Hello,

We sell crop-protection equipment to small spraying contractors, and many of them ask for a machine for wet slopes and small plots where a tractor can't go. We want to offer a battery-powered six-rotor spraying drone that carries 10 litres. We expect to sell about 100 a year at a middle price.

With a full tank and packs it must stay within the 25 kg take-off limit. We need at least six minutes in the air fully loaded, and a full tank sprayed out within five minutes. For gusts it should briefly lift 1.7 times its full weight. Ready to fly, it must fit a 2.3 m circle. For the van, one person must be able to bring it down to 1.5 m wide, 0.9 m deep and 0.9 m high without tools.

Our customers already own 22.2 V, 12 Ah packs, 172 x 77 x 52 mm and 1.5 kg each, with QS8 plugs rated at 150 A lasting and 300 A peak. Use as many as you need; they must change without tools. They also stock keyed 110-degree flat-fan tips for G3/8 cap nuts, which pass 0.6 litres a minute at 3 bar. The spray should leave over a width of at least 1.6 m, so that no dense strip lies under the machine.

It works outdoors in rain and spray mist, from -10 to 45 °C. It lands in stubble, so nothing but the landing gear may hang lower than 140 mm above the ground. People will knock the spraying gear on gateposts: its outer ends must take a 20 N push from any side.

Regards

The designer's answer:

**What 25 kg leaves for the machine**

Ten litres weigh 10 kg, so everything else may weigh 15 kg. My mass budget comes to 14.5 kg with packs, or 24.5 kg at take-off. Each rotor then lifts 24.5 x 9.81 / 6 = 40 N in the hover. I size each arm for a peak thrust of 110 N, and everything that hangs from the hub for 2.5 g.

Two packs in series give 44.4 V x 12 Ah = 533 Wh. Four packs would add 3 kg and reach 27.5 kg, so two must do. In parallel they would give 22.2 V and double the current in every arm's leads.

**Rotor size against flight time and folding**

The rotors stand on a 700 mm radius and measure 604 mm over the tips. The span is 2 x (700 + 302) = 2,004 mm, and neighbouring discs pass with 96 mm between them. I estimate 3,100 W in a loaded hover. With 70 % of the packs' energy used, that gives 373 / 3,100 = 0.12 h, or 7.2 minutes.

Propellers of 480 mm would need about 604 / 480 = 1.26 times the power and stay up 5.7 minutes, which fails. Propellers of 700 mm on an 800 mm radius would just fill the 2.3 m circle, but longer arms, larger blades and more motor torque would eat into the 0.5 kg that is left.

Three rotors turn each way, so that their torques cancel. That takes blades of both hands.

**Arms that fold down**

The hinges sit 306.5 mm from the centre. Folded up, the motor pods would reach about 1,065 mm, over the van's limit. Folded sideways by a right angle, the machine would still be about 1,000 mm deep, which is also too much. Folded down, they hang beside the legs with about 170 mm under them.

The spray boom lies in the middle plane, where its weight stays on the centre, but two arms are right above it. Their hinges are turned 12 degrees round the tube, so the motors swing 393.5 x sin 12° = 82 mm to one side and miss the boom.

Each fold is a tongue and fork on a 4 mm pin, closed by a sleeve that works as a union nut. It screws onto the hub-side fitting with M40 x 1.5, and its lip pulls the two end faces together. An over-centre latch would need adjusting as it wears. With the sleeve tight, 110 N x 389 mm = 43 N m passes through the end faces and the lip. Whether hand tightness keeps all of it off the pin and lasts under vibration has to be tested.

The arm tubes are carbon, 30 x 27 mm. Bending is greatest at the outer root clamp: 110 N x 555 mm = 61 N m over a section modulus of 912 mm³, or 67 MPa. The inner clamp, 45 mm further in, takes 61 / 0.045 = 1.36 kN.

**A closed hub from flat sheet**

Two octagonal plates, 316 mm across flats, hold the tubes between them in milled clamps. A moulded hub would need a tool that 100 a year can't carry, while plates of 3 mm phenolic laminate are routed from sheet. Side panels, foam strips and sealant close the gap against spray. The power board hangs face down under the roof, clear of water on the floor, and is reached through a hatch in the belly.

**Motors and propellers**

Direct-drive outrunners save a gearbox. In the hover each turns at about 3,400 rpm and 1.2 N m, against 1.5 N m rated. At 150 rpm/V the motor gives 0.064 N m/A, so its 3.3 N m peak takes 52 A; the speed controller is good for 80 A. Six motors at that current could draw about 300 A, so the flight controller must cap the total at 250 A for one second and 150 A for ten. The lower bearing sits against a shoulder and takes the lift. The upper one floats on a wave washer.

The blades pivot on 8 mm shoulder screws between two plates, so they fold along the arm. I estimate a pull of 2,150 N a blade at 6,000 rpm. The second plate keeps the screw from being a cantilever.

**Tank, packs and legs**

The tank hangs between four splayed legs. The packs stand in a well in its top, not on the hub's roof, which keeps 3 kg low and leaves the roof to the flight controller and satellite receiver. The filler neck reaches out in front of the hub. The underside falls to a sump.

**Spraying**

Four of the customers' tips pass 2.4 litres a minute and empty the tank in 4.2 minutes; two would take over eight. The outer ones are 2 x 932 = 1,864 mm apart. A bought diaphragm pump of 5 litres a minute with a 4 bar bypass feeds them. The boom folds 636 mm from the centre, where two half laps are held by a thumb screw and a catch pin. A 20 N push at the tip puts 20 x 358 = 7.2 N m on the fold, or 760 N on the pin at 9.5 mm.

**How the pieces are made**

- Clamps, sockets, mounts and fold fittings are 6061 aluminium, milled or turned, because their simple shapes don't repay a tool at 200 to 1,200 a year.
- The pod base has fins outside and a room inside. At 600 a year it is investment cast in A356, then machined at its seats, holes and slit.
- The blades are injection moulded in PA6-GF30, since a twisted section has to repeat from blade to blade. Their shape needs draft and a cored root.
- The tank is rotation moulded in HDPE, which suits a large hollow piece at 100 a year and asks for generous radii.
- The flight controller's cover is printed in nylon.
- Tubes, stators, magnets, bearings, pump and most electronics are bought; the motors' turned parts and the power board are made to drawing. The arm tubes have a glass ply at their ends, which keeps carbon off aluminium. The leg, brace and inner boom tubes lack it, and need it where they are clamped.

**Leads and hoses**

Each arm carries a power pair and a signal lead in a conduit through the fold. A lead on the tube's axis lies 12 mm from the pin and needs about 12 x π/2 = 19 mm more when the arm folds; a helix beyond the fold stores 50 mm. Hoses of 8 mm run behind the boom.

With the 150 A main fuse alone, a short in one arm could burn its leads. Each arm's pair therefore starts at a 32 A fuse of class gG on the power board. It carries 75 A for ten seconds, well above the 52 A peak, and opens within five seconds at 150 A. A silicone lead of 3.3 mm² needs about 245,000 A²s to warm from 45 to 200 °C, which at 150 A takes 245,000 / 150² = 11 s. The main fuse is 150 / 32 = 4.7 times as large and outlasts it. The fuses sit in clips, each still to get a dab of silicone against vibration, and are changed through the belly hatch. The clips are 12 mm wide and stand 14 mm apart. At 11.5 mm they would touch, and a short in one arm could be fed through all six fuses. At 150 A each would carry only 150 / 6 = 25 A, less than its 32 A, and none would open before the lead overheats.

**Assembly and service**

The hub is built upside down on its roof: clamps, board, finished arms, panels, then the lower plate, which two pins guide before the panels reach their grooves. Undercarriage, tank and boom follow, and the propellers come last. A pod cover comes off with its speed controller. The packs lift and slide out to the rear after two straps and two plugs are undone, with the tank's leads held aside.

**Check against the brief**

The model below doesn't have the new fold stops, arm catches and blade ties given under the weak spots yet. It can't be released until they are in it, the arm fuses have proved quicker than the packs' protection boards and the other open points are settled.

- Payload 10 litres: met, with about 7 % of air above it.
- Take-off mass 25 kg: 24.5 kg by budget without the new stops and catches, to be tested by weighing with them. The margin is thin.
- Six minutes loaded: 7.2 by calculation, to be tested.
- Tank empty within five minutes: 4.2 if the pump holds 3 bar at the tips, to be tested.
- 1.7 times the weight: about 2 estimated for the one second at 250 A, but only 1.5 at 150 A after that; to be tested. The buyer must say whether a gust may last longer than that second; if so, the 150 A limit must rise.
- 2.3 m circle: 2,004 mm, met.
- Folded 1.5 x 0.9 x 0.9 m: about 1.30 x 0.71 x 0.75 m, met.
- Pack change without tools: met by straps and plugs.
- Folding by one person without tools: to be tested. Sleeves and thumb screws turn by hand, but the sleeves also have spanner holes, in case hand tightness isn't enough or one sticks. A spanner would miss the need, so the sleeves would then have to get a better grip.
- Customers' packs and tips: met in size, with a tray for two packs, QS8 sockets, and G3/8 threads and keyways for the tips. Whether the packs themselves can give 250 A has to be asked of the buyer.
- Spray width 1.6 m: 1,864 mm, met. But the skid tubes lie in the inner tips' fans and would drip under the machine, so those tips or the skids must move.
- Ground clearance 140 mm: 163 mm under the spray tips, met.
- 20 N at the boom's ends: to be tested. From front or rear the catch pin takes 760 N on the 2 mm that stand out, and up or down the hand-tightened thumb screw must hold the laps shut against 7.2 / 0.0135 = 530 N; if it can't, it needs a larger head. The pin's bending and the boom's root, which gets 20 x 715 = 14 N m, have still to be worked out.
- Rain, mist and -10 to 45 °C: to be tested.
- Wet slopes: how steep a one it can land on has to be worked out.
- Middle price: not costed, which must be done before release.

All the weak spots must be settled before release. A folded arm rests on a small stop about 4 mm from its pin, so 50 N on the pod makes about 5 kN there and 200 MPa of shear in the pin. A knock in the van could damage a hinge that then flies, so the stop must sit much further from the pin and also hold the arm sideways; its place has to be worked out, and it will take some of the 0.5 kg that is left. No catch holds a folded arm; its weight does, so each arm must get one that works by hand. The folded rotors can still turn, so six hook-and-loop ties of 400 mm must be added and packed with the machine, each to bind a pair of blades to its arm for transport. A short in one arm could still cut the supply to all six motors, if the packs' protection boards act before the arm's fuse. How fast they cut isn't known, so it has to be tried on the bench with the customers' packs; if the boards are quicker, the arms need faster fuses. Landing on five rotors has to be tested too.

design.py (build123d, millimetres) builds the pieces and their assembly, and ends with product, the parts list, where each made piece names the folder of its shop programs. Its other words: bodies: what moves as one, the first standing still; joins: how the copies of a body hold; joints: a tree, each at 0 in the pose drawn; stops: copies that meet at the end of a range; couples: gears, screws, belts and cables; cables: drawn only; order: each copy with the way it comes from, and how far; show: about six seconds of the product at work; carries: the load of its use; yearly: how many are made in a year; spec: the ratings, loads, sizes and flows of such a product; drives: what moves each axis; tools: tool points with their payload; balances: it walks, flies, swims or balances. Part 1 of 4:

FILE: design.py
"""Six-rotor spraying drone, 10 litres. The nose (filler neck) points to -y."""
import functools
import math

from build123d import *


# ---------------------------------------------------------------- layout
ARMS, MOTOR_R, ARM_Z = 6, 700, 618
HANDS = (1, -1, 1, -1, 1, -1)  # 1 turns anticlockwise from above. Flight needs three of each hand
FOLD_ROLL = (-12, 0, 0, 12, 0, 0)  # the two arms over the boom swing down ahead of it
SKID_X, SKID_Z, LEG_Y, SPLAY = 321, 15, 68, 20
BOND, LEAD, SLIP = 0.1, 0.5, 0.1  # play in a bonded socket; lead-in of bores and spigots; play in a slit socket or a slot
BLEND = 5.5  # inside corners of milled fittings
M3_CLEAR, M4_CLEAR, M5_CLEAR = 3.2, 4.5, 5.5

# ---------------------------------------------------------------- hub
HUB_AF, HUB_GAP, PLATE_T = 316, 40, 3
DECK_Z, ROOF_Z = ARM_Z - HUB_GAP / 2, ARM_Z + HUB_GAP / 2
BELLY_Z, TOP_Z = DECK_Z - PLATE_T, ROOF_Z + PLATE_T
PANEL_T, PANEL_R, GROOVE_W, GROOVE_DEPTH, GROOVE_LEAD = 2, 155, 2.4, 1.5, 0.8  # the panels are bonded square in the roof's grooves, and bedded in the belly's in non-setting sealant
PANEL_H = HUB_GAP + 2 * GROOVE_DEPTH - 0.2
PANEL_END, PANEL_LONG, PANEL_MID, PANEL_SHORT = 63.7, 126, 83.7, 46.7  # corner and short panels butt, and are bonded to each other
STRIP_L, THIN_STRIP, THICK_STRIP, THICK_STRIP_X = HUB_GAP + 2, (10, 6), (20, 20), 47  # foam closes the slots between panels and outer clamps: width, thickness
CLAMP_R, CLAMP_L, CLAMP_W, CLAMP_SCREW_Y, CLAMP_SPLIT, CLAMP_THREAD = (100, 145), 10, 42, 18, 0.4, 8.5
SINK_D, SKIN_T, SKIN_GAP = 6.8, 0.5, 0.3  # the roof's screws are sunk, and a peel-off skin keeps the rain out of their heads
BELLY_SCREW_Y, DRIVER_HOLE = 9, 6  # the screws of clamps and mast are reached through the belly; each clamp covers its two holes
DRAIN_D, DRAINS = 4, [(0, 45), (0, -45)]  # in the hatch
SPACER_AF, SPACERS = 5.5, [(0, 82), (0, -144), (143, 59), (143, -59), (-143, 59), (-143, -59)]  # screwed to both plates
PRESS_NUT_D = 4.2
DOWEL_ARMS, DOWEL_OUT, DOWEL_SLOT = (0, 2), 3.5, 4.5  # pins in two outer clamps find a hole and a slot in the lower plate before the panels reach it
HATCH_R, HATCH_OPENING_R, HATCH_SCREW_R = 75, 62, 69  # the power board is unplugged and unscrewed through the belly hatch
BOARD_R, BOARD_T, BOARD_DROP, BOARD_HOLE_R, OUTLET_R = 58, 1.6, 12, 50, 45  # it hangs face down under the roof, clear of any water on the floor
BOARD_HOLES = [(BOARD_HOLE_R * math.cos(math.radians(a)), BOARD_HOLE_R * math.sin(math.radians(a))) for a in (30, 150, 210, 330)]
INLET_X, INLET_Y, INLET_D, PUMP_PLUG, POWER_PLUG = 10, 49, 5.3, (0, -46), (12, -28)
INLETS = [(INLET_X, INLET_Y), (-INLET_X, INLET_Y)]  # plus and minus, seen on the board's face
TERMINAL_D, TERMINAL_H, PALM_T, BARREL_D, BARREL_FROM, BARREL_TO, LOCK_WASHER_T = 10, 8, 1.5, 8, 7, 18, 0.5  # M5 terminals and their lugs
BOOT_WALL, BOOT_GRIP, BOOT_HOOD = 1.5, 0.4, 10  # a boot covers each terminal up to its lug's sleeve
OUTLET_PITCH, OUTLET_PIN_D, PUMP_PITCH, PUMP_PIN_D = 7.2, 2.7, 5, 1.9  # XT60PW and XT30PW: they lie flat on the board, and point outward
XT60, XT30, NOSE_INSET = (8.2, 15.5, 7.7, 7.7, 22), (5.2, 10.2, 8, 6, 14), 0.8  # height, width, from the pins to the shoulder, nose, plug with its cap
BOARD_Z = ROOF_Z - BOARD_DROP
ARM_FUSE_D, ARM_FUSE_L, ARM_FUSE_Z, ARM_FUSE_PITCH, ARM_FUSE_PIN_D = 10.3, 38, 6.5, (5, 30), 1.6  # 10 x 38 cartridges in board clips; pitch of the clips' pins across and along
ARM_FUSE_CLIP = (12, 7, 9.5)  # over its spring walls, which reach past the fuse's widest part
ARM_FUSES = [-35, -21, -7, 7, 21, 35]  # side by side, with 2 mm between the clips of neighbouring arms
SOCKET_X, SOCKET_Y, SOCKET_W, SOCKET_L, SOCKET_SCREW, POLE_Y = 14, 99, 14, 28, 19, 7  # QS8 panel sockets, plus at +y of each
SOCKET_DROP, PACK_PLUG_L = 37, 22  # they hang under the belly, which leaves their leads the hub's whole depth to turn in
FUSE_Y, FUSE_W, FUSE_L, FUSE_SCREW, FUSE_STUD = 142.5, 16, 46, 27, 15  # MIDI fuse holder
COUPLING_AT, COUPLING_D, COUPLING_L = (38, 120), 17, 56  # SP17 connector of the tank's leads
RADIO_Y, RADIO_W, RADIO_L, RADIO_H = -92, 44, 32, 14  # under the roof
AERIALS, AERIAL_L, JACK_D, JACK_PITCH, JACK_L, JACK_HOLE = [(138, 33), (-96, 100)], 85, 6.35, 0.706, 11, 6.5  # two dipoles hang clear under the belly, on SMA jacks
COVER_ROWS = [(0, 56, 65, 1), (28, 42, 35, 0.25), (39, 33, 24, 0.08)]  # height, half width, half length, share of the corner cut
COVER_CORNER, COVER_WALL, GASKET_T, GASKET_FREE = (29, 33), 2, 1.2, 1.5
COVER_SCREWS = [(x, y) for x in (-20, 20) for y in (-55, 55)]
WAY_X, WAY_Y, WAY_W, WAY_L = 36, 42, 12, 36  # cable ways under the cover
STATUS_Y, STATUS_W, STATUS_L, STATUS_T, WINDOW = -118, 72, 32, 3, (56, 18)
MAST_Y, MAST_RAKE, MAST_D, MAST_BORE, MAST_SCREW_Y = 118, 15, 10, 8, 8
FOOT_D, FOOT_H, FOOT_NECK_D, FOOT_TOP, FOOT_FLOOR, FOOT_TAP, MAST_WAY = 26, 14, 14, 30, 12, 6.5, 6
RECEIVER_D, RECEIVER_H, RECEIVER_Z, SEAT_T, SEAT_SOCKET = 68, 13, 739, 2.5, 12

# ---------------------------------------------------------------- arm and fold
TUBE_D, TUBE_BORE, ROOT_START = 30, 27, 90
INDEX_D, INDEX_L, INDEX_HOLE = 3, 8, 3.1  # a pin in the inner clamp, rivets in the collars and a screw in the pod keep each motor upright
FOLD_R, COLLAR_D, NOSE_D, FOLD_BOND = 311, 34, 37.9, 0.15
FOLD_BORE, FOLD_MOUTH, MOUTH_L = 14, 15.8, 1.6  # the cable way is flared at all four mouths
CONDUIT_D, CONDUIT_PAST, LOOM_GRIP, LOOM_LIP = 11, 95, 7, 1.5  # the leads cross the fold and its rivets in a conduit, which a grommet holds in the root tube
ROOT_L, ROOT_FLOOR, PILOT_D, PILOT_FROM, PILOT_TO = 52, 13, 41, -27, -22.5
ARM_FITTING_L, ARM_FLOOR, FLANGE_T = 56, 6, 9  # the sleeve is a union nut: its lip draws the flange against the root
THREAD_D, THREAD_PITCH, THREAD_FROM, THREAD_TO = 40, 1.5, -20, -11  # M40 x 1.5
SLEEVE_D, SLEEVE_BORE, SLEEVE_END, SLEEVE_GUIDE, SLEEVE_LIP, SPANNER_D = 44, 41.1, 14, 38, 34.2, 2.5
PIN_D, PIN_L, PIN_OFF, PIN_BACK, PIN_PLAY, PIN_PRESS = 4, 20, 12, 4.5, 0.05, 0.02  # hinge
TONGUE_W, TONGUE_R, FORK_W, FORK_DEPTH, CHEEK_R = 10, 4, 10.1, 8.7, 5.5
STOP_OFF, STOP_L = PIN_OFF + PIN_BACK, 11.7  # folded, the arm's butting face lies on this flat of the root, well inside the sleeve's guide
RING_Z, RING_W, RING_ROOT = (PILOT_FROM + PILOT_TO) / 2, 2, 38.6  # groove for O-ring 38 x 1.5
GLUE_HOLE, GLUE_BACK, GLUE_VENT_Z, RIVET_HEAD, RIVET_WAYS = 2.5, 5, 19, 6, (90, 270)

# ---------------------------------------------------------------- pod and motor: z from the arm's axis, x outward from the shaft
POD_D, POD_CORE_R, POD_WALL, POD_LOW, POD_TOP, POD_CEILING, POD_SEAT, POD_RECESS_D = 70, 32.5, 2.5, -14, 12, 6, 9, 62
POD_MOUTH, POD_SOCKET_D, POD_TUBE_END, POD_WAIST, POD_WAIST_Y, POD_NECK, POD_ROOM_END = -92, 35, -46, -50, 18, -38, -36
NOSE_R, NOSE_W, NOSE_TOP = 43, 44, 9
FIN_T, FIN_PITCH, FINS, FIN_Y, FIN_H = 2, 4.3, 27, 22.5, 10
FIN_X = [POD_MOUTH + 1 + FIN_T / 2 + k * FIN_PITCH for k in range(FINS + 1)]
PINCH_X, PINCH_Y, SLIT_W, POD_SAW = (FIN_X[1], FIN_X[4]), 19.5, 1, (50, -72, 37)  # saw: diameter, last place of its centre
WIDE_SLIT_W = 2  # in pods and leg sockets: it stays open when the jaws have closed on the thinnest tube
POD_INDEX_X = FIN_X[2]
POD_WAY_D, POD_WAY_Z = 16, -3
POD_COVER_T, POD_COVER_END, POD_TAP, POD_COVER_SCREWS = 2, -39.5, 8, [(37.5, 0), (-24, 21.5), (-24, -21.5)]
ESC_SCREWS, ESC_FROM, ESC_TO, ESC_BLOCK = [(0, 25), (0, -25)], -24, 15, 16  # the controller lies on the cover, in thermal paste
PHASE_X, PHASE_D, PHASE_LEAD_D, PHASE_PCD, PHASE_WAYS = 25.2, 9, 3, 4.4, (180, 60, -60)  # the grommet grips each phase lead in a hole of its own
SEAT_DRAIN_W, WEEP_D, WEEPS = 5, 2.5, [(26, 0), (-31, 0)]  # three notches drain the motor's seat outward, and two holes the controller's room
SEAT_DRAINS = [((0, 0), 0), ((FIN_X[21], 0), 90), ((FIN_X[21], 0), 270)]  # start and direction; those at the sides take the top of one fin
STATOR_D, STATOR_LOW, STATOR_TOP, STATOR_BORE, SLOTS, POLES, AIR_GAP = 62, 15, 33, 28, 24, 28, 0.5
CARRIER_PILOT, CARRIER_D, CARRIER_PCD, CARRIER_BORE, PILOT_PLAY = 26, 39, 32, 16, 0.05
SHAFT_D, SHAFT_HEAD, SHAFT_PRESS, JOURNAL_PLAY, SEAT_PRESS, SEAT_PLAY = 10, 13, 0.03, 0.005, 0.015, 0.01
LOW_BEARING, TOP_BEARING, LOW_BEARING_Z = (22, 6, 13.8, 18.2), (19, 5, 12.9, 16.1), 7  # 6900 and 6800: outside, width, ring lands
INNER_SPACER_D, PRELOAD_SPRING = 12, (18.6, 16.2, 1)  # wave spring under the upper outer ring: outside, inside, fitted height
SHAFT_END = LOW_BEARING_Z + 0.5  # short of the ring's face, so that the end screw clamps both inner rings and their spacer against the bell
BELL_D, BELL_BORE, BELL_LOW, BELL_SEAM, BELL_RIM, BELL_SHOULDER, BELL_TOP = 70, 67, 13, 35.5, 40.5, 42.5, 45
BELL_INSIDE_D, BELL_CEILING, BELL_BOSS_D, BELL_BOSS_Z, BELL_NOSE_D = 63, 39.5, 30, 37, 12.6
VENTS, VENT_D, VENT_Z = 12, 2.5, 37.8

# ---------------------------------------------------------------- propeller
PIVOT_R, PIVOT_D, HUB_R, EYE_R, HUB_T, HUB_TOP_T, POST_D, ROOT_T = 23, 8, 15, 11, 7, 3, 6, 9
PIVOT_L, PIVOT_PLAY, PIVOT_THREAD, SHIM_T, WAVE_GAP = 16, 0.03, 4.5, 0.5, 0.7  # a wave washer nips each blade with about 200 N mm
PROP_SCREWS = [(x * 11 * math.sin(math.radians(35)), y * 11 * math.cos(math.radians(35))) for x in (-1, 1) for y in (-1, 1)]  # M3 on a 22 circle
POST_H = ROOT_T + 2 * SHIM_T + WAVE_GAP
PIVOT_SEAT = PIVOT_L - POST_H - HUB_TOP_T  # the shoulder stands so deep in the hub, which keeps the pull off its thread
BLADE_Z = BELL_TOP + HUB_T + SHIM_T + ROOT_T / 2
# from the pivot: leading and trailing edge in plan, height of the leading edge, pitch angle, thickness
BLADE_ROWS = [(5, 9.5, -9.5, 0, 0, 8.2), (12, 10.5, -10.5, 0.4, 2, 8.2), (19, 13, -15.5, 2.4, 10, 6.6), (28, 16, -24, 5, 17, 5.6), (40, 17, -29, 5.6, 21.5, 5.2),
              (58, 17.5, -30, 5.4, 23, 4.6), (85, 17.5, -29, 5, 21, 4.3), (120, 17, -27, 4.5, 18, 4), (160, 16, -23.5, 3.8, 15, 3.5), (200, 14.5, -19, 2.8, 13, 2.9),
              (235, 12.5, -15, 1.8, 11, 2.4), (260, 11, -12, 1, 9, 2), (272, 9, -10, 0.6, 8, 1.7), (279, 4, -5, 0, 8, 1.3)]
BLADE_EDGE, CAMBER, EYE_DRAFT, EYE_BUSH_D = 0.8, 0.03, 1, 12  # the eye is moulded round a brass bush
CORE_SLOTS, CORE_W, CORE_TOP = [(7.5, 24, 3.8), (7.5, 22, -3.6)], 2, 1.4  # from, to, across: they core the root from below, along its pull

# ---------------------------------------------------------------- undercarriage: z along the leg, x outward
LEG_D, LEG_BORE, SKID_D, SKID_BORE, SKID_L, BRACE_D, BRACE_BORE = 20, 17, 18, 16, 526, 14, 12
PAD_D, PAD_BORE, PAD_L = 30, 17.5, 157
SOCKET_HEAD, SOCKET_NECK, SOCKET_END, SOCKET_FLOOR, SOCKET_NECK_D, SOCKET_TAP = (-19, 17, 32), -19, -44, -9, 25, 8.5  # head: inner x, outer x, width
SOCKET_HOLES = [(u, y) for u in (-8, 13) for y in (-12, 12)]
EAR_W, EAR_OUT, EAR_SCREW, SOCKET_PINCH_Z, SOCKET_SAW = 10, 19, 14, -37, (50, -26, -42)
CROSS_CUT_W, CROSS_CUT_SAW = 2, (50, -30, -22.5)  # saw: diameter, x, z; a cut across the slit's end frees the leg socket's jaws from its head
TEE_D, TEE_L, TEE_SHOULDER, TEE_END, TEE_HOLLOW = 23, 28, 17, 44, 12
BRACE_Z, BRACE_PITCH, BRACE_RING_D, BRACE_RING_H, BRACE_SHOULDER, BRACE_END, BRACE_HOLLOW = 218, 34, 23.5, 18, 14, 29, 8
HANGER_Z, HANGER_D, HANGER_H, HANGER_W, HANGER_TOP, HANGER_END, HANGER_PINCH = 390, 25, 22, 16, 404, 153, (-15.5, 3)
HANGER_SLIT, HANGER_THREAD, HANGER_WALL = -4.5, 16, -10.5

# ---------------------------------------------------------------- tank and packs
TANK_WALL, TANK_W, TANK_FRONT, TANK_REAR, TANK_CORNER, TANK_SHOULDER = 3, 306, -163, 158, 48, 40
TANK_TOP, TANK_GIRTH, SUMP_Z, SUMP_W, SUMP_L, SUMP_Y, OUTLET_Y, METER_Y = 407, 335, 229, 120, 150, 22, -10, 68  # 10 litres and 7 % of air
NECK_Y, NECK_W, NECK_Z, NECK_RISE, NECK_DEPTH, NECK_UNDER, NECK_ROOT, FILLER_D = -268, 102, 414, 5, 42, 10, -110, 80
WELL_W, WELL_Z = 206, 387
GUTTER_X, GUTTER_W, GUTTER_Y, GUTTER_DEPTH, GUTTER_FALL = 58, 24, 70, 2, 2  # two gutters drain the well to the rear
LUG_W, LUG_TOP, LUG_H, LUG_END, LUG_BOLT_X, LUG_HOLE, NOTCH_X, NOTCH_W = 40, 378, 20, 174, 160, 7.5, 124, 46
BOSS_D, BOSS_H, OUTLET_D, PROBE_D = 12, 2, 24, 14
INSERT_D, INSERT_L, INSERT_SEAT, POCKET_D, POCKET_L = 5.6, 8, 8.5, 5, 10  # M4 inserts are set hot in blind pockets, so that the wet wall is unpierced
BUSH_L, BUSH_LIP, BUSH_WALL, BUSH_WALL_FREE = 5, 1, 2, 2.4  # rubber bushes in the tank's openings
RIM_D, RIM_T, FILLER_THREAD, FILLER_PITCH, FILLER_MOUTH, FILLER_THREAD_END, LEDGE_D, LEDGE_Z, FILLER_END = 90, 5, 72, 2, 0, -10.5, 63, -16.5, -19  # M72 x 2
AIR_HOLES, AIR_HOLE_D, AIR_HOLE_Z = 4, 4, -13  # through the rim's skirt, under the plug: they join the tank's air to the vent
PLUG_D, PLUG_T, PLUG_END, PLUG_FLOOR, PLUG_HOLLOW, GRIP_W, PLUG_VENT = 88, 2.5, -14, -11.5, 62, 8, (18, 6)  # from the rim's face
PLUG_RING_SEAT, PLUG_RING_ROOM, PLUG_RING_H = 73.4, 80.2, 2  # for O-ring 73 x 2.5; a full wall stays between its seat and the weld
STRAINER_RIM, STRAINER_H, BOWL_THREAD, BOWL_Z = 68, 15, 34, 40
FILTER_D, FILTER_FEET, COCK_D, COCK_BORE, COCK_STEM, COCK_Z, COCK_BOSS = 40, 54, 16, 9, 10, 11, 23  # the filter's head is screwed to the tank, and has a cock above its bowl
PORT_D, PORT_Z, SUCTION_D = 18, 30, 12  # push-in ports of filter, meter and pump
PUMP_DOWN, PUMP_FEET, METER_FEET, PROBE_AT = 52, (70, 52), 44, (0, 102)  # down the rear slope
PACK_W, PACK_L, PACK_H, PACK_X, PACK_Y = 77, 172, 52, 44, 12
TRAY_T, TRAY_SCREWS, STRAP_Y, STRAP_W, STRAP_T = 3, [(x, y) for x in (-90, 90) for y in (-55, 79)], (-28, 52), 20, 1.2  # tray and straps
TRAY_Z = WELL_Z + BOSS_H
PACK_Z = TRAY_Z + TRAY_T

# ---------------------------------------------------------------- boom
BOOM_D, BOOM_BORE, BOOM_TIP, BOOM_FOLD_X, NOZZLE_X = 18, 16, 994, 636, (336, 932)
MOUNT_W, MOUNT_R, MOUNT_FACE, MOUNT_SPLIT, MOUNT_TAP = 20, 11, 279, 0.4, 10.5
BOOM_FLANGE_D, BOOM_FLANGE_T, BOOM_SOCKET_D, BOOM_SOCKET_L, BOOM_FLOOR, BOOM_HEAD_ROOM = 30, 4, 22, 43, 11, 12
BOOM_KEY, BOOM_PINCH_Z, BOOM_SAW = 3, 36, (50, -26, 27)  # the slit runs past the tube's end, so that the jaws can close
KNUCKLE_D, KNUCKLE_NECK_D, KNUCKLE_BLEND, KNUCKLE_L, KNUCKLE_FLOOR, KNUCKLE_FLAT, KNUCKLE_ROUND, KNUCKLE_HOLE = 27, 23, 20, 41, 16, 12, 15.5, 4.1
NUT_WAY_W, NUT_WAY_FLOOR, THUMB_L, THUMB_PITCH = 7.1, 10, 40, 0.7  # a channel keys the lock nut of the M4 thumb screw
CATCH_R, CATCH_OUT, CATCH_D, CATCH_DEPTH, CATCH_LIFT = 9.5, 2, 3.2, 3, 2.8  # a pin in one lap stands in a hole of the other, spread and folded
HOLDER_D, HOLDER_W, HOLDER_POST, HOLDER_POST_D, HOLDER_END, HOLDER_SCREW, HOLDER_EAR = 23, 18, -26, 17.5, -47, 15.2, (-7.5, 4.5)
HOLDER_PORT_Z, HOLDER_CHAMBER, CHAMBER_D, PORT_TAP = -15, -11.5, 5, 6
JET_THREAD, JET_PITCH, JET_CORE, NIPPLE_Z, NIPPLE_RELIEF = 16.66, 1.337, 15, -34, (14.6, 2.2)  # G3/8 nipple and cap nut
JET_D, JET_RIM_D, JET_TOP, JET_END, JET_LIP = 20, 23, -39, -52.5, 2
TIP_FLANGE, TIP_FLANGE_T, TIP_D, TIP_END, TIP_KEY_W, TIP_KEY_H, KEYWAY_DEPTH = 14.8, 3, 12.6, -54.5, 10, 2.5, 2  # keyed tip for a G3/8 nut; the keyway lies along the boom
JET_SEAL_D, JET_SEAL_T, JET_SEAL_FREE, JET_BORE, VALVE_L, JET_RING_Z, JET_RING_W, JET_RING_ROOT = 9, 0.8, 1, 6, 16, 3, 1.4, 4.4  # groove for O-ring 4 x 1
JET_LEAD_L, JET_LEAD_ANGLE, JET_LEAD_ROUND = 1.5, 18, 0.3  # the O-ring's lead-in at the mouth of the valve's bore, with rounded edges, to ISO 3601-2
TIP_Z = HOLDER_END + KEYWAY_DEPTH
VALVE_Z = TIP_Z + JET_SEAL_T

UP, DOWN = (Align.CENTER, Align.CENTER, Align.MIN), (Align.CENTER, Align.CENTER, Align.MAX)
COS, TAN = math.cos(math.radians(SPLAY)), math.tan(math.radians(SPLAY))


def leg_x(z):
    return SKID_X - (z - SKID_Z) * TAN


def leg_run(z):
    return (z - SKID_Z) / COS


def polar(r, angle, across=0):
    a = math.radians(angle)
    return r * math.cos(a) - across * math.sin(a), r * math.sin(a) + across * math.cos(a)


def half_section(outside, inside=()):
    """The half section of a turned piece; both lists are (diameter, z), from low to high."""
    inside = inside or [(0, outside[0][1]), (0, outside[-1][1])]
    with BuildSketch(Plane.XZ) as sketch:
        Polygon(*[(d / 2, z) for d, z in [*outside, *inside[::-1]]], align=None)
    return sketch.sketch


def turned(outside, inside=()):
    with BuildPart() as part:
        revolve(half_section(outside, inside), Axis.Z)
    return part.part


def lead_in(d):
    """What a chamfer takes from the mouth of a bore; z runs into the bore."""
    return turned([(d + 2 * LEAD, 0), (d, LEAD)])


def spigot(d, length):
    return turned([(d, 0), (d, length - LEAD), (d - 2 * LEAD, length)])


def tangent(centre, radius, point, side):
    """Where a line from the point touches the circle."""
    dx, dy = point[0] - centre[0], point[1] - centre[1]
    x, y = polar(radius, math.degrees(math.atan2(dy, dx) + side * math.acos(radius / math.hypot(dx, dy))))
    return centre[0] + x, centre[1] + y


def ring_and_pad(ring_d, width, reach, angle=0):
    """A ring's outline with a pad on one side, blended for the cutter."""
    with BuildSketch() as sketch:
        Circle(ring_d / 2)
        Rectangle(width, reach, align=(Align.CENTER, Align.MIN))
        fillet([v for v in sketch.vertices() if 0.1 < v.Y < ring_d / 2], BLEND)
    return sketch.sketch.rotate(Axis.Z, angle)


def make_tube(d, bore, length):
    with BuildPart() as part:
        with BuildSketch():
            Circle(d / 2)
            Circle(bore / 2, mode=Mode.SUBTRACT)
        extrude(amount=length)
    return part.part


# ================================================================ hub
CLAMP_SCREWS = [polar(r, k * 360 / ARMS, y) for k in range(ARMS) for r in CLAMP_R for y in (-CLAMP_SCREW_Y, CLAMP_SCREW_Y)]
BELLY_SCREWS = [polar(r, k * 360 / ARMS, y) for k in range(ARMS) for r in CLAMP_R for y in (-BELLY_SCREW_Y, BELLY_SCREW_Y)]
HATCH_SCREWS = [polar(HATCH_SCREW_R, k * 60) for k in range(6)]
LEG_SCREWS = [(s * (leg_x(BELLY_Z) + u), s * (y + v)) for s in (1, -1) for y in (-LEG_Y, LEG_Y) for u, v in SOCKET_HOLES]
SOCKET_SCREWS = [(x, SOCKET_Y + y) for x in (SOCKET_X, -SOCKET_X) for y in (-SOCKET_SCREW, SOCKET_SCREW)]
FUSE_SCREWS = [(x, FUSE_Y) for x in (-FUSE_SCREW, FUSE_SCREW)]
OUTLET_PINS = [polar(OUTLET_R, k * 360 / ARMS, s * OUTLET_PITCH / 2) for k in range(ARMS) for s in (-1, 1)]
PUMP_PINS = [(PUMP_PLUG[0] + s * PUMP_PITCH / 2, PUMP_PLUG[1]) for s in (1, -1)]
ARM_FUSE_PINS = [(x + s * ARM_FUSE_PITCH[0] / 2, t * ARM_FUSE_PITCH[1] / 2) for x in ARM_FUSES for s in (1, -1) for t in (1, -1)]
MAST_SCREWS = [(0, MAST_Y + y) for y in (-MAST_SCREW_Y, MAST_SCREW_Y)]
ROOF_SCREWS = CLAMP_SCREWS + SPACERS + BOARD_HOLES
DOWELS = [polar(CLAMP_R[1], k * 360 / ARMS) for k in DOWEL_ARMS]
BELLY_HOLES = {"M3 holes": (BELLY_SCREWS + SPACERS + SOCKET_SCREWS + FUSE_SCREWS, M3_CLEAR), "leg socket holes": (LEG_SCREWS, M4_CLEAR), "press nut holes": (HATCH_SCREWS, PRESS_NUT_D),
               "dowel hole": (DOWELS[:1], INDEX_HOLE)}
# length: direction of its side of the octagon, and its middle along that side
PANELS = {PANEL_LONG: [(90, 0), (270, 0)],
          PANEL_MID: [(a, s * (PANEL_END - PANEL_MID / 2)) for a, s in ((45, -1), (135, 1), (225, -1), (315, 1))],
          PANEL_SHORT: [(a, s * (PANEL_END - PANEL_SHORT / 2)) for a in (0, 180) for s in (-1, 1)]}
# on a panel's inner face, at the end that meets an arm: direction of the side, and the strip's middle along it
THIN_STRIPS = [(a, s + math.copysign(n - THIN_STRIP[0], -s) / 2) for n in (PANEL_MID, PANEL_SHORT) for a, s in PANELS[n]]
THICK_STRIPS = [(a, s * THICK_STRIP_X) for a, _ in PANELS[PANEL_LONG] for s in (-1, 1)]


def hub_outline():
    with BuildSketch() as sketch:
        RegularPolygon(HUB_AF / 2, 8, major_radius=False, rotation=22.5)
        fillet(sketch.vertices(), 2)
    return sketch.sketch


def panel_grooves(width):
    """One outline for each panel."""
    outlines = []
    for length, places in PANELS.items():
        for angle, along in places:
            with BuildSketch() as sketch, Locations(polar(PANEL_R, angle, along)):
                SlotCenterToCenter(length, width, rotation=angle + 90)
            outlines.append(sketch.sketch)
    return outlines


def groove_waste():
    """The panels' grooves with their lead-ins; z runs into the plate."""
    grooves, mouths = panel_grooves(GROOVE_W), panel_grooves(GROOVE_W + 2 * GROOVE_LEAD)
    with BuildPart() as part:
        for groove, mouth in zip(grooves, mouths):
            extrude(groove, GROOVE_DEPTH)
            extrude(mouth, GROOVE_LEAD, taper=45)
    return part.part


def dowel_slot():
    """It points at the dowel hole."""
    (x0, y0), (x1, y1) = DOWELS
    with BuildSketch() as sketch, Locations(DOWELS[1]):
        SlotOverall(DOWEL_SLOT, INDEX_HOLE, rotation=math.degrees(math.atan2(y1 - y0, x1 - x0)))
    return sketch.sketch


def make_lower_plate():
    with BuildPart() as part:
        extrude(hub_outline(), PLATE_T)
        with Locations(Pos(0, 0, PLATE_T) * Rot(180, 0, 0)):
            add(groove_waste(), mode=Mode.SUBTRACT)
        extrude(dowel_slot(), PLATE_T, mode=Mode.SUBTRACT)
        with BuildSketch():
            for places, d in (*BELLY_HOLES.values(), (CLAMP_SCREWS + MAST_SCREWS, DRIVER_HOLE), (AERIALS, JACK_HOLE), ([COUPLING_AT], COUPLING_D + 0.3), ([(0, 0)], 2 * HATCH_OPENING_R)):
                with Locations(*places):
                    Circle(d / 2)
            with Locations((SOCKET_X, SOCKET_Y), (-SOCKET_X, SOCKET_Y)):
                RectangleRounded(SOCKET_W + 0.6, SOCKET_L + 0.6, 2.5)
            with Locations((0, FUSE_Y)):
                RectangleRounded(FUSE_L + 0.6, FUSE_W + 0.6, 2.5)
        extrude(amount=PLATE_T, mode=Mode.SUBTRACT)
    return part.part


def make_belly_hatch():
    with BuildPart() as part:
        Cylinder(HATCH_R, PLATE_T, align=UP)
        with Locations(*HATCH_SCREWS):
            Hole(M3_CLEAR / 2)
        with Locations(*DRAINS):
            Hole(DRAIN_D / 2)
    return part.part


def make_upper_plate():
    with BuildPart() as part:
        extrude(hub_outline(), PLATE_T)
        add(groove_waste(), mode=Mode.SUBTRACT)
        with BuildSketch():
            for places, d in ((MAST_SCREWS, M3_CLEAR), (COVER_SCREWS, PRESS_NUT_D), ([(0, MAST_Y)], MAST_WAY + 1)):
                with Locations(*places):
                    Circle(d / 2)
            with GridLocations(2 * WAY_X, 0, 2, 1):
                SlotOverall(WAY_L, WAY_W, rotation=90)
            with GridLocations(0, 2 * WAY_Y, 1, 2):
                SlotOverall(WAY_L - 8, WAY_W)
            with Locations((0, STATUS_Y)):
                RectangleRounded(*WINDOW, 3)
        extrude(amount=PLATE_T, mode=Mode.SUBTRACT)
        with Locations(*[(x, y, PLATE_T) for x, y in ROOF_SCREWS]):
            CounterSinkHole(M3_CLEAR / 2, SINK_D / 2, counter_sink_angle=90)
    return part.part


def make_roof_skin():
    """Self-adhesive foil, cut round the cover, the status panel and the mast."""
    outline, cover = hub_outline(), offset(cover_section(*COVER_ROWS[0]), SKIN_GAP)
    with BuildPart() as part:
        with BuildSketch():
            add(outline)
            add(cover, mode=Mode.SUBTRACT)
            with Locations((0, STATUS_Y)):
                RectangleRounded(STATUS_W + 2 * SKIN_GAP, STATUS_L + 2 * SKIN_GAP, 2, mode=Mode.SUBTRACT)
            with Locations((0, MAST_Y)):
                Circle(FOOT_D / 2 / math.cos(math.radians(MAST_RAKE)) + SKIN_GAP, mode=Mode.SUBTRACT)
        extrude(amount=SKIN_T)
    return part.part


def make_panel(length):
    with BuildPart() as part:
        Box(length, PANEL_H, PANEL_T, align=UP)
    return part.part


def make_long_panel():
    return make_panel(PANEL_LONG)


def make_corner_panel():
    return make_panel(PANEL_MID)


def make_short_panel():
    return make_panel(PANEL_SHORT)


def make_root_clamp():
    """Half a clamp; the tube lies along z, and the crown takes a pin. The outer clamps are bedded in sealant at their split"""
    with BuildPart() as part:
        with BuildSketch():
            with Locations((0, CLAMP_SPLIT)):
                Rectangle(CLAMP_W, HUB_GAP / 2 - CLAMP_SPLIT, align=(Align.CENTER, Align.MIN))
            Circle(TUBE_D / 2, mode=Mode.SUBTRACT)
        extrude(amount=CLAMP_L / 2, both=True)
        with Locations(Plane.XZ):
            Hole((INDEX_D - PIN_PRESS) / 2)
    return part.part


def make_lower_clamp():
    with BuildPart() as part:
        add(make_root_clamp())
        with Locations(Plane.XZ):
            with GridLocations(2 * CLAMP_SCREW_Y, 0, 2, 1):
                Hole(M3_CLEAR / 2)
            with GridLocations(2 * BELLY_SCREW_Y, 0, 2, 1):
                Hole(1.5)  # M3, for the lower plate
    return part.part


def make_upper_clamp():
    """Tapped from below for the clamp screws and from above for the roof's"""
    with BuildPart() as part:
        add(make_root_clamp())
        with Locations(Plane.XZ), GridLocations(2 * CLAMP_SCREW_Y, 0, 2, 1):
            Hole(1.25)
        with Locations(Plane.XZ.offset(-CLAMP_SPLIT), Plane.XZ.offset(CLAMP_THREAD - HUB_GAP / 2)), GridLocations(2 * CLAMP_SCREW_Y, 0, 2, 1):
            Cylinder(1.5, CLAMP_THREAD, align=DOWN, mode=Mode.SUBTRACT)  # M3
    return part.part


def cover_section(height, x, y, share):
    a, b = (share * c for c in COVER_CORNER)
    with BuildSketch(Plane.XY.offset(height)) as sketch:
        Polygon((x, b - y), (x, y - b), (x - a, y), (a - x, y), (-x, y - b), (-x, b - y), (a - x, -y), (x - a, -y), align=None)
    return sketch.sketch


def make_cover():
    with BuildPart() as part:
        skin = loft([cover_section(*row) for row in COVER_ROWS], ruled=True)
        offset(amount=-COVER_WALL, openings=part.faces().sort_by(Axis.Z)[0], kind=Kind.INTERSECTION)
        with Locations(*COVER_SCREWS):
            Cylinder(5.5, 20, align=UP)
        add(skin, mode=Mode.INTERSECT)
        with Locations(*[(x, y, 20) for x, y in COVER_SCREWS]):
            CounterBoreHole(1.7, 3.3, 17, 20)
    return part.part


def make_cover_gasket():
    with BuildPart() as part:
        with BuildSketch() as sketch:
            add(cover_section(*COVER_ROWS[0]))
            add(offset(sketch.sketch, -5, kind=Kind.INTERSECTION, mode=Mode.PRIVATE), mode=Mode.SUBTRACT)
            with Locations(*COVER_SCREWS):
                Circle(6)
                Circle(1.75, mode=Mode.SUBTRACT)
        extrude(amount=GASKET_FREE)
    return part.part


def make_status_panel():
    with BuildPart() as part:
        with BuildSketch():
            RectangleRounded(STATUS_W, STATUS_L, 2)
        extrude(amount=STATUS_T)
    return part.part


FOOT_OUTSIDE = [(FOOT_D, -4), (FOOT_D, FOOT_H - 4), (FOOT_NECK_D, FOOT_H + 2), (FOOT_NECK_D, FOOT_TOP - 1), (FOOT_NECK_D - 2, FOOT_TOP)]
FOOT_INSIDE = [(MAST_WAY, -4), (MAST_WAY, FOOT_FLOOR), (MAST_D + BOND, FOOT_FLOOR), (MAST_D + BOND, FOOT_TOP)]
FOOT_SOLE = Plane.XY.rotated((MAST_RAKE, 0, 0))


def make_mast_foot():
    with BuildPart() as part:
        revolve(half_section(FOOT_OUTSIDE, FOOT_INSIDE), Axis.Z)
        split(bisect_by=FOOT_SOLE)
        with Locations(FOOT_SOLE), GridLocations(0, 2 * MAST_SCREW_Y, 1, 2):
            Cylinder(1.5, FOOT_TAP, align=UP, mode=Mode.SUBTRACT)  # M3
            Cylinder(1.25, FOOT_TAP + 1.5, align=UP, mode=Mode.SUBTRACT)
    return part.part


def make_receiver_seat():
    """Its top is level, and its socket is raked with the mast."""
    with BuildPart() as part:
        with Locations(Rot(-MAST_RAKE, 0, 0)):
            Cylinder(FOOT_NECK_D / 2, SEAT_SOCKET + 4, align=DOWN)
        split(bisect_by=Plane.XY, keep=Keep.BOTTOM)
        Cylinder(16, SEAT_T, align=DOWN)
        with Locations(Rot(-MAST_RAKE, 0, 0)):
            Cylinder(MAST_WAY / 2, 10, mode=Mode.SUBTRACT)
            with Locations((0, 0, -4)):
                Cylinder(MAST_D / 2 + 0.1, SEAT_SOCKET, align=DOWN, mode=Mode.SUBTRACT)
    return part.part


def make_power_board():
    with BuildPart() as part:
        with BuildSketch():
            Circle(BOARD_R)
            for places, d in ((BOARD_HOLES, M3_CLEAR), (OUTLET_PINS, OUTLET_PIN_D), (PUMP_PINS, PUMP_PIN_D), (ARM_FUSE_PINS, ARM_FUSE_PIN_D), (INLETS, INLET_D)):
                with Locations(*places):
                    Circle(d / 2, mode=Mode.SUBTRACT)
        extrude(amount=BOARD_T)
    return part.part


# ================================================================ fold: z outward from the butting faces, x toward the pin
SOCKET_D, THREAD_CORE = TUBE_D + FOLD_BOND, round(THREAD_D - 1.082 * THREAD_PITCH, 1)
ROOT_OUTSIDE = [(COLLAR_D - 1, -ROOT_L), (COLLAR_D, 0.5 - ROOT_L), (COLLAR_D, PILOT_FROM), (PILOT_D - 0.4, PILOT_FROM), (PILOT_D, PILOT_FROM + 0.2),
                (PILOT_D, PILOT_TO - 0.4), (THREAD_D, PILOT_TO), (NOSE_D, PILOT_TO), (NOSE_D, THREAD_FROM), (THREAD_D, THREAD_FROM),
                (THREAD_D, THREAD_TO - 1), (NOSE_D, THREAD_TO), (NOSE_D, -0.5), (NOSE_D - 1, 0)]
ROOT_INSIDE = [(SOCKET_D + 0.8, -ROOT_L), (SOCKET_D, 0.4 - ROOT_L), (SOCKET_D, -ROOT_FLOOR), (FOLD_MOUTH, -ROOT_FLOOR), (FOLD_BORE, MOUTH_L - ROOT_FLOOR), (FOLD_BORE, -MOUTH_L), (FOLD_MOUTH, 0)]
TONGUE_END = -PIN_BACK - TONGUE_R
ARM_OUTSIDE = [(NOSE_D - 1, 0), (NOSE_D, 0.5), (NOSE_D, FLANGE_T - 0.3), (NOSE_D - 0.6, FLANGE_T), (COLLAR_D, FLANGE_T), (COLLAR_D, ARM_FITTING_L - 0.5), (COLLAR_D - 1, ARM_FITTING_L)]
ARM_INSIDE = [(FOLD_MOUTH, 0), (FOLD_BORE, MOUTH_L), (FOLD_BORE, ARM_FLOOR - MOUTH_L), (FOLD_MOUTH, ARM_FLOOR), (SOCKET_D, ARM_FLOOR), (SOCKET_D, ARM_FITTING_L - 0.4), (SOCKET_D + 0.8, ARM_FITTING_L)]
NUT_FROM, NUT_TO, GUIDE_FROM = THREAD_FROM, THREAD_TO + 2, THREAD_TO + 4.5
SLEEVE_OUTSIDE = [(SLEEVE_D - 0.8, PILOT_FROM), (SLEEVE_D, PILOT_FROM + 0.4), (SLEEVE_D, SLEEVE_END - 1), (SLEEVE_D - 2, SLEEVE_END)]
SLEEVE_INSIDE = [(SLEEVE_BORE + 0.8, PILOT_FROM), (SLEEVE_BORE, PILOT_FROM + 1), (SLEEVE_BORE, NUT_FROM), (THREAD_D, NUT_FROM), (THREAD_D, NUT_TO), (THREAD_CORE, NUT_TO),
                 (THREAD_CORE, GUIDE_FROM), (SLEEVE_GUIDE, GUIDE_FROM + 0.5), (SLEEVE_GUIDE, FLANGE_T), (SLEEVE_LIP, FLANGE_T), (SLEEVE_LIP, SLEEVE_END)]
ROOT_RIVET_Z, ARM_RIVET_Z, SPANNER_Z = GLUE_BACK - ROOT_L, ARM_FITTING_L - GLUE_BACK, FLANGE_T + 2
SLEEVE_TRAVEL = ARM_RIVET_Z - RIVET_HEAD / 2 - SLEEVE_END  # the rivets' heads keep it on the collar
# holes through a wall: z, angle round the axis, diameter
ROOT_HOLES = [(ROOT_RIVET_Z, 180, GLUE_HOLE), *[(ROOT_RIVET_Z, a, INDEX_HOLE) for a in RIVET_WAYS]]
ARM_HOLES = [(ARM_RIVET_Z, 180, GLUE_HOLE), (GLUE_VENT_Z, 180, GLUE_HOLE), *[(ARM_RIVET_Z, a, INDEX_HOLE) for a in RIVET_WAYS]]


def radial(z, angle):
    """A place on the axis whose z points outward."""
    return Plane((0, 0, z), z_dir=(*polar(1, angle), 0)).location


def wall_holes(holes):
    with BuildPart() as part:
        for z, angle, d in holes:
            with Locations(radial(z, angle) * Pos(0, 0, FOLD_BORE / 2)):
                Cylinder(d / 2, COLLAR_D / 2, align=UP)
    return part.part


def cheek_waste():
    """The corner of the fork that the arm's face sweeps, and the flat on which it stops."""
    with BuildSketch(Plane.XZ) as sketch:
        with Locations((STOP_OFF - CHEEK_R, -CHEEK_R)):
            Rectangle(2 * CHEEK_R, CHEEK_R + 1, align=Align.MIN)
            Circle(CHEEK_R, mode=Mode.SUBTRACT)
        with Locations((STOP_OFF, -STOP_L)):
            Rectangle(CHEEK_R, STOP_L, align=Align.MIN)
    return sketch.sketch


def make_root_fitting():
    with BuildPart() as part:
        revolve(half_section(ROOT_OUTSIDE, ROOT_INSIDE), Axis.Z)
        with BuildSketch(Plane.XY.offset(RING_Z)):
            Circle(SLEEVE_D / 2)
            Circle(RING_ROOT / 2, mode=Mode.SUBTRACT)
        extrude(amount=RING_W / 2, both=True, mode=Mode.SUBTRACT)
        Box(SLEEVE_D, FORK_W, FORK_DEPTH, align=(Align.MIN, Align.CENTER, Align.MAX), mode=Mode.SUBTRACT)
        extrude(cheek_waste(), SLEEVE_D / 2, both=True, mode=Mode.SUBTRACT)
        with Locations(Plane.XZ), Locations((PIN_OFF, -PIN_BACK)):
            Hole((PIN_D - PIN_PRESS) / 2)
        add(wall_holes(ROOT_HOLES), mode=Mode.SUBTRACT)
    return part.part


def tongue_outline():
    with BuildSketch(Plane.XZ) as sketch:
        with Locations((PIN_OFF, -PIN_BACK)):
            Circle(TONGUE_R)
            Rectangle(2 * TONGUE_R, PIN_BACK, align=(Align.CENTER, Align.MIN))
    return sketch.sketch


def make_arm_fitting():
    with BuildPart() as part:
        revolve(half_section(ARM_OUTSIDE, ARM_INSIDE), Axis.Z)
        extrude(tongue_outline(), TONGUE_W / 2, both=True)
        with Locations(Plane.XZ), Locations((PIN_OFF, -PIN_BACK)):
            Hole((PIN_D + PIN_PLAY) / 2)
        add(wall_holes(ARM_HOLES), mode=Mode.SUBTRACT)
    return part.part


def make_lock_sleeve():
    with BuildPart() as part:
        revolve(half_section(SLEEVE_OUTSIDE, SLEEVE_INSIDE), Axis.Z)
        with Locations(*[radial(SPANNER_Z, a) * Pos(0, 0, SLEEVE_D / 2) for a in RIVET_WAYS]):
            Hole(SPANNER_D / 2, SPANNER_D)  # for a pin spanner
    return part.part


def make_drilled_tube(length, holes):
    """An arm's tube, as its supplier cuts and drills it; holes: z and angle."""
    with BuildPart() as part:
        add(make_tube(TUBE_D, TUBE_BORE, length))
        add(wall_holes([(z, angle, INDEX_HOLE) for z, angle in holes]), mode=Mode.SUBTRACT)
    return part.part


def make_root_tube(roll):
    return make_drilled_tube(ROOT_TUBE_L, [(CLAMP_R[0] - ROOT_START, 180 - roll), *[(FOLD_R + ROOT_RIVET_Z - ROOT_START, a) for a in RIVET_WAYS]])


def make_arm_tube(roll):
    return make_drilled_tube(ARM_TUBE_L, [(ARM_TUBE_L + POD_INDEX_X - POD_TUBE_END, 270 - roll), *[(ARM_RIVET_Z - ARM_FLOOR, a) for a in RIVET_WAYS]])


# ================================================================ pod and motor
CARRIER_SCREWS = [polar(CARRIER_PCD / 2, a) for a in (45, 135, 225, 315)]


def pod_plan(radius, waist_x, waist_y, nose_inset=None, z=0):
    """A circle with straight flanks to the socket, and the nose."""
    x, y = tangent((0, 0), radius, (waist_x, waist_y), -1)
    with BuildSketch(Plane.XY.offset(z)) as sketch:
        if nose_inset is not None:
            Circle(NOSE_R - nose_inset)
            Rectangle(NOSE_R, NOSE_W - 2 * nose_inset, align=(Align.MIN, Align.CENTER), mode=Mode.INTERSECT)
        Circle(radius)
        Polygon((x, y), (waist_x, waist_y), (waist_x, -waist_y), (x, -y), align=None)
    return sketch.sketch


def pod_room():
    """The speed controller's room, less its bosses."""
    with BuildPart() as part:
        with BuildSketch(Plane.XY.offset(POD_CEILING)) as sketch:
            add(pod_plan(POD_CORE_R - POD_WALL, POD_WAIST, POD_SOCKET_D / 2 - POD_WALL, POD_WALL))
            split(bisect_by=Plane.YZ.offset(POD_ROOM_END))
            for x, y in POD_COVER_SCREWS:
                SlotCenterPoint((1.2 * x, 1.2 * y), (x, y), 8, mode=Mode.SUBTRACT)
        extrude(amount=POD_LOW - POD_CEILING - 3)
    return part.part

@functools.cache
def pod_casting():
    """The pod's outside, solid."""
    with BuildPart() as fins:
        extrude(pod_plan(POD_D / 2, POD_WAIST, FIN_Y, z=POD_LOW), POD_TOP - POD_LOW)
        with Locations((POD_MOUTH, 0)):
            Box(POD_WAIST - POD_MOUTH, 2 * FIN_Y, 2 * FIN_H, align=(Align.MIN, Align.CENTER, Align.CENTER))
        with BuildSketch():
            with Locations(*[(x, 0) for x in FIN_X]):
                Rectangle(FIN_T, POD_D + 2)
            with Locations((FIN_X[-1], 0)):
                Rectangle(POD_D, POD_D + 2, align=(Align.MIN, Align.CENTER))
            with Locations(*[(x, PINCH_Y) for x in PINCH_X], (POD_INDEX_X, -PINCH_Y)):
                Rectangle(2 * FIN_PITCH, PINCH_Y)  # lands for the pinch screws and the index screw
        extrude(amount=POD_D, both=True, mode=Mode.INTERSECT)
    with BuildPart() as part:
        extrude(pod_plan(POD_CORE_R, POD_WAIST, POD_WAIST_Y, z=POD_LOW), POD_TOP - POD_LOW)
        extrude(pod_plan(POD_CORE_R, POD_WAIST, POD_WAIST_Y, 0, POD_LOW), NOSE_TOP - POD_LOW)
        with BuildSketch():
            Polygon((POD_MOUTH, 0), (POD_NECK, 0), (POD_NECK, POD_TOP - 0.5), (POD_TUBE_END, POD_SOCKET_D / 2), (POD_MOUTH, POD_SOCKET_D / 2), align=None)
        revolve(axis=Axis.X)
        with Locations((POD_MOUTH, 0)):
            Box(POD_WAIST - POD_MOUTH, 2 * POD_WAIST_Y, 2 * FIN_H, align=(Align.MIN, Align.CENTER, Align.CENTER))
        add(fins.part)
    return part.part


def make_pod_base():
    with BuildPart() as part:
        add(pod_casting())
        add(pod_room(), mode=Mode.SUBTRACT)
        with Locations((0, 0, POD_SEAT)):
            Cylinder(POD_RECESS_D / 2, POD_TOP, align=UP, mode=Mode.SUBTRACT)
            with Locations(*[Location(start, angle) for start, angle in SEAT_DRAINS]):
                Box(POD_D / 2 + 1, SEAT_DRAIN_W, POD_TOP, align=(Align.MIN, Align.CENTER, Align.MIN), mode=Mode.SUBTRACT)
        with Locations(Plane.YZ.offset(POD_MOUTH)):
            Cylinder((TUBE_D + SLIP) / 2, POD_TUBE_END - POD_MOUTH, align=UP, mode=Mode.SUBTRACT)
            add(lead_in(TUBE_D + SLIP), mode=Mode.SUBTRACT)
            with Locations((0, POD_WAY_Z)):
                Cylinder(POD_WAY_D / 2, POD_ROOM_END - POD_MOUTH + 1, align=UP, mode=Mode.SUBTRACT)
        with BuildSketch():
            for places, d in (([(0, 0)], CARRIER_PILOT + PILOT_PLAY), (CARRIER_SCREWS, M3_CLEAR), ([(PHASE_X, 0)], PHASE_D), ([(x, PINCH_Y) for x in PINCH_X], M3_CLEAR)):
                with Locations(*places):
                    Circle(d / 2)
        extrude(amount=POD_TOP, mode=Mode.SUBTRACT)
        with Locations(*[(x, PINCH_Y) for x in PINCH_X]):
            Cylinder(1.5, FIN_H, align=DOWN, mode=Mode.SUBTRACT)
        with Locations(Plane.XZ), Locations((POD_INDEX_X, 0)):
            Cylinder(1.5, FIN_Y, align=UP, mode=Mode.SUBTRACT)  # M3
        with Locations(*[(x, y, POD_LOW) for x, y in POD_COVER_SCREWS]):
            Cylinder(1.5, POD_TAP, align=UP, mode=Mode.SUBTRACT)
            Cylinder(1.25, POD_TAP + 1.8, align=UP, mode=Mode.SUBTRACT)
        with BuildSketch():
            with Locations((POD_SAW[1] - 20, POD_SAW[2])):
                SlotCenterToCenter(40, POD_SAW[0])
        extrude(amount=WIDE_SLIT_W / 2, both=True, mode=Mode.SUBTRACT)
    return part.part


def make_pod_cover():
    """The speed controller's heat sink, which passes its heat on to the finned base"""
    with BuildPart() as part:
        with BuildSketch():
            add(pod_plan(POD_CORE_R, POD_WAIST, POD_WAIST_Y, 0))
            split(bisect_by=Plane.YZ.offset(POD_COVER_END))
            with Locations(*POD_COVER_SCREWS, *ESC_SCREWS):
                Circle(1.7, mode=Mode.SUBTRACT)
            with Locations(*WEEPS):
                Circle(WEEP_D / 2, mode=Mode.SUBTRACT)
        extrude(amount=POD_COVER_T)
    return part.part


LOW_SHOULDER, TOP_BEARING_Z = LOW_BEARING_Z + LOW_BEARING[1], STATOR_TOP - TOP_BEARING[1]
TOP_SHOULDER = TOP_BEARING_Z - PRELOAD_SPRING[2]
CARRIER_OUTSIDE = [(CARRIER_PILOT - 0.8, POD_CEILING), (CARRIER_PILOT, POD_CEILING + 0.4), (CARRIER_PILOT, POD_SEAT), (CARRIER_D, POD_SEAT), (CARRIER_D, STATOR_LOW),
                   (STATOR_BORE - 0.04, STATOR_LOW), (STATOR_BORE - 0.04, STATOR_TOP - 0.5), (STATOR_BORE - 1, STATOR_TOP)]
LOW_SEAT, TOP_SEAT = LOW_BEARING[0] - SEAT_PRESS, TOP_BEARING[0] + SEAT_PLAY  # N7: lift presses the lower ring against its shoulder; H7: the upper one floats on its spring
CARRIER_INSIDE = [(LOW_SEAT + 0.6, POD_CEILING), (LOW_SEAT, POD_CEILING + 0.3), (LOW_SEAT, LOW_SHOULDER), (CARRIER_BORE, LOW_SHOULDER),
                  (CARRIER_BORE, TOP_SHOULDER), (TOP_SEAT, TOP_SHOULDER), (TOP_SEAT, STATOR_TOP - 0.3), (TOP_SEAT + 0.6, STATOR_TOP)]
BELL_OUTSIDE = [(BELL_BORE - 0.7, STATOR_TOP), (BELL_BORE - 0.04, STATOR_TOP + 0.33), (BELL_BORE - 0.04, BELL_SEAM), (BELL_D - 0.8, BELL_SEAM), (BELL_D, BELL_SEAM + 0.4),
                (BELL_D, BELL_RIM), (BELL_D - 5, BELL_SHOULDER), (BELL_BOSS_D + 2, BELL_TOP)]
FLUX_OUTSIDE = [(BELL_D - 0.6, BELL_LOW), (BELL_D, BELL_LOW + 0.3), (BELL_D, BELL_SEAM - 0.3), (BELL_D - 0.6, BELL_SEAM)]
SHAFT_SEATS = [(SHAFT_D - JOURNAL_PLAY, SHAFT_END + 0.5, STATOR_TOP),  # g5: both bearings are pushed on, and clamped
               (SHAFT_D + SHAFT_PRESS, STATOR_TOP, BELL_TOP)]  # for the bell
SHAFT_OUTSIDE = [(SHAFT_D - 1, SHAFT_END), *[(d, z) for d, *ends in SHAFT_SEATS for z in ends], (SHAFT_HEAD - 0.05, BELL_TOP), (SHAFT_HEAD - 0.05, BELL_TOP + 2), (SHAFT_HEAD - 1, BELL_TOP + 2.5)]
SHAFT_TAP, SHAFT_DRILL = 9, 11.5


def make_stator_carrier():
    with BuildPart() as part:
        revolve(half_section(CARRIER_OUTSIDE, CARRIER_INSIDE), Axis.Z)
        with Locations(*CARRIER_SCREWS):
            Hole(1.5)
    return part.part


def make_bell_cap():
    with BuildPart() as part:
        revolve(half_section(BELL_OUTSIDE, [(SHAFT_D, STATOR_TOP), (SHAFT_D, BELL_TOP - 0.5), (SHAFT_D + 1, BELL_TOP)]), Axis.Z)
        for inner, z in ((BELL_BOSS_D, BELL_CEILING), (BELL_NOSE_D, BELL_BOSS_Z)):
            with BuildSketch():
                Circle(BELL_INSIDE_D / 2)
                Circle(inner / 2, mode=Mode.SUBTRACT)
            extrude(amount=z, mode=Mode.SUBTRACT)
        with Locations(*PROP_SCREWS):
            Hole(1.5)
        with Locations(*[Plane((*polar(BELL_D / 2, k * 360 / VENTS), VENT_Z), z_dir=(*polar(1, k * 360 / VENTS), 0)) for k in range(VENTS)]):
            Cylinder(VENT_D / 2, 10, mode=Mode.SUBTRACT)
    return part.part


def make_flux_ring():
    return turned(FLUX_OUTSIDE, [(BELL_BORE, BELL_LOW), (BELL_BORE, BELL_SEAM)])


def make_motor_shaft():
    return turned(SHAFT_OUTSIDE, [(4, SHAFT_END), (4, SHAFT_END + SHAFT_TAP), (3.3, SHAFT_END + SHAFT_TAP), (3.3, SHAFT_END + SHAFT_DRILL), (0, SHAFT_END + SHAFT_DRILL + 1), (0, BELL_TOP + 2.5)])


def make_stator():
    height = STATOR_TOP - STATOR_LOW
    with BuildPart() as part:
        with BuildSketch():
            Circle(STATOR_D / 2)
            Circle(STATOR_BORE / 2, mode=Mode.SUBTRACT)
            with PolarLocations(STATOR_D / 2, SLOTS, 180 / SLOTS):
                Rectangle(20, 1.2, mode=Mode.SUBTRACT)
        extrude(amount=height)
        with Locations((0, 0, height / 2)), PolarLocations(25.2, SLOTS):
            Box(8.4, 4, height + 5)  # windings
    return part.part


def make_magnet_ring():
    with BuildPart() as part:
        with BuildSketch():
            Circle(BELL_BORE / 2 - 0.03)
            Circle(STATOR_D / 2 + AIR_GAP, mode=Mode.SUBTRACT)
            with PolarLocations(STATOR_D / 2 + AIR_GAP, POLES):
                Rectangle(2.6, 1, mode=Mode.SUBTRACT)
        extrude(amount=STATOR_TOP - STATOR_LOW)
    return part.part


def make_speed_controller():
    """It stands on its heat spreader"""
    middle, length = (ESC_FROM + ESC_TO) / 2, ESC_TO - ESC_FROM
    with BuildPart() as part:
        with BuildSketch():
            with Locations((middle, 0)):
                RectangleRounded(length, 32, 3)
            SlotCenterToCenter(2 * ESC_SCREWS[0][1], 8, rotation=90)
        extrude(amount=2)  # heat spreader
        with Locations(*ESC_SCREWS):
            Cylinder(3.5, 8, align=UP)
            Hole(1.5)  # M3
        with Locations((middle, 0, 2)):
            Box(length, 30, 6, align=UP)  # potted bridge and board
        with Locations((ESC_FROM + ESC_BLOCK / 2, 0, 8)):
            Box(ESC_BLOCK, ESC_BLOCK, 8, align=UP)  # shrouded bullet sockets: supply and signal toward -x, the phases toward +y
        with Locations((2, 0, 8)), GridLocations(0, 19, 1, 2):
            Cylinder(5, 16, rotation=(0, 90, 0))  # capacitors
    return part.part


# ================================================================ propeller: x along the blades
def hub_plan():
    with BuildSketch() as sketch:
        lean = math.degrees(math.acos((HUB_R - EYE_R) / PIVOT_R))
        (a, b), (c, d) = polar(HUB_R, lean), polar(EYE_R, lean)
        Polygon((PIVOT_R + c, d), (a, b), (-a, b), (-PIVOT_R - c, d), (-PIVOT_R - c, -d), (-a, -b), (a, -b), (PIVOT_R + c, -d), align=None)
        Circle(HUB_R)
        with GridLocations(2 * PIVOT_R, 0, 2, 1):
            Circle(EYE_R)
    return sketch.sketch


def make_propeller_hub():
    with BuildPart() as part:
        extrude(hub_plan(), HUB_T)
        with Locations(*PROP_SCREWS):
            Cylinder(POST_D / 2, HUB_T + POST_H, align=UP)
            Hole(M3_CLEAR / 2)
        Hole(SHAFT_HEAD / 2)
        with Locations((0, 0, HUB_T)), GridLocations(2 * PIVOT_R, 0, 2, 1):
            CounterBoreHole(2.5, PIVOT_D / 2, PIVOT_SEAT)  # M5, under the shoulder's seat
    return part.part


def make_hub_top_plate():
    with BuildPart() as part:
        extrude(hub_plan(), HUB_TOP_T)
        with Locations(*PROP_SCREWS):
            Hole(M3_CLEAR / 2)
        with GridLocations(2 * PIVOT_R, 0, 2, 1):
            Hole((PIVOT_D + PIN_PLAY) / 2)
    return part.part
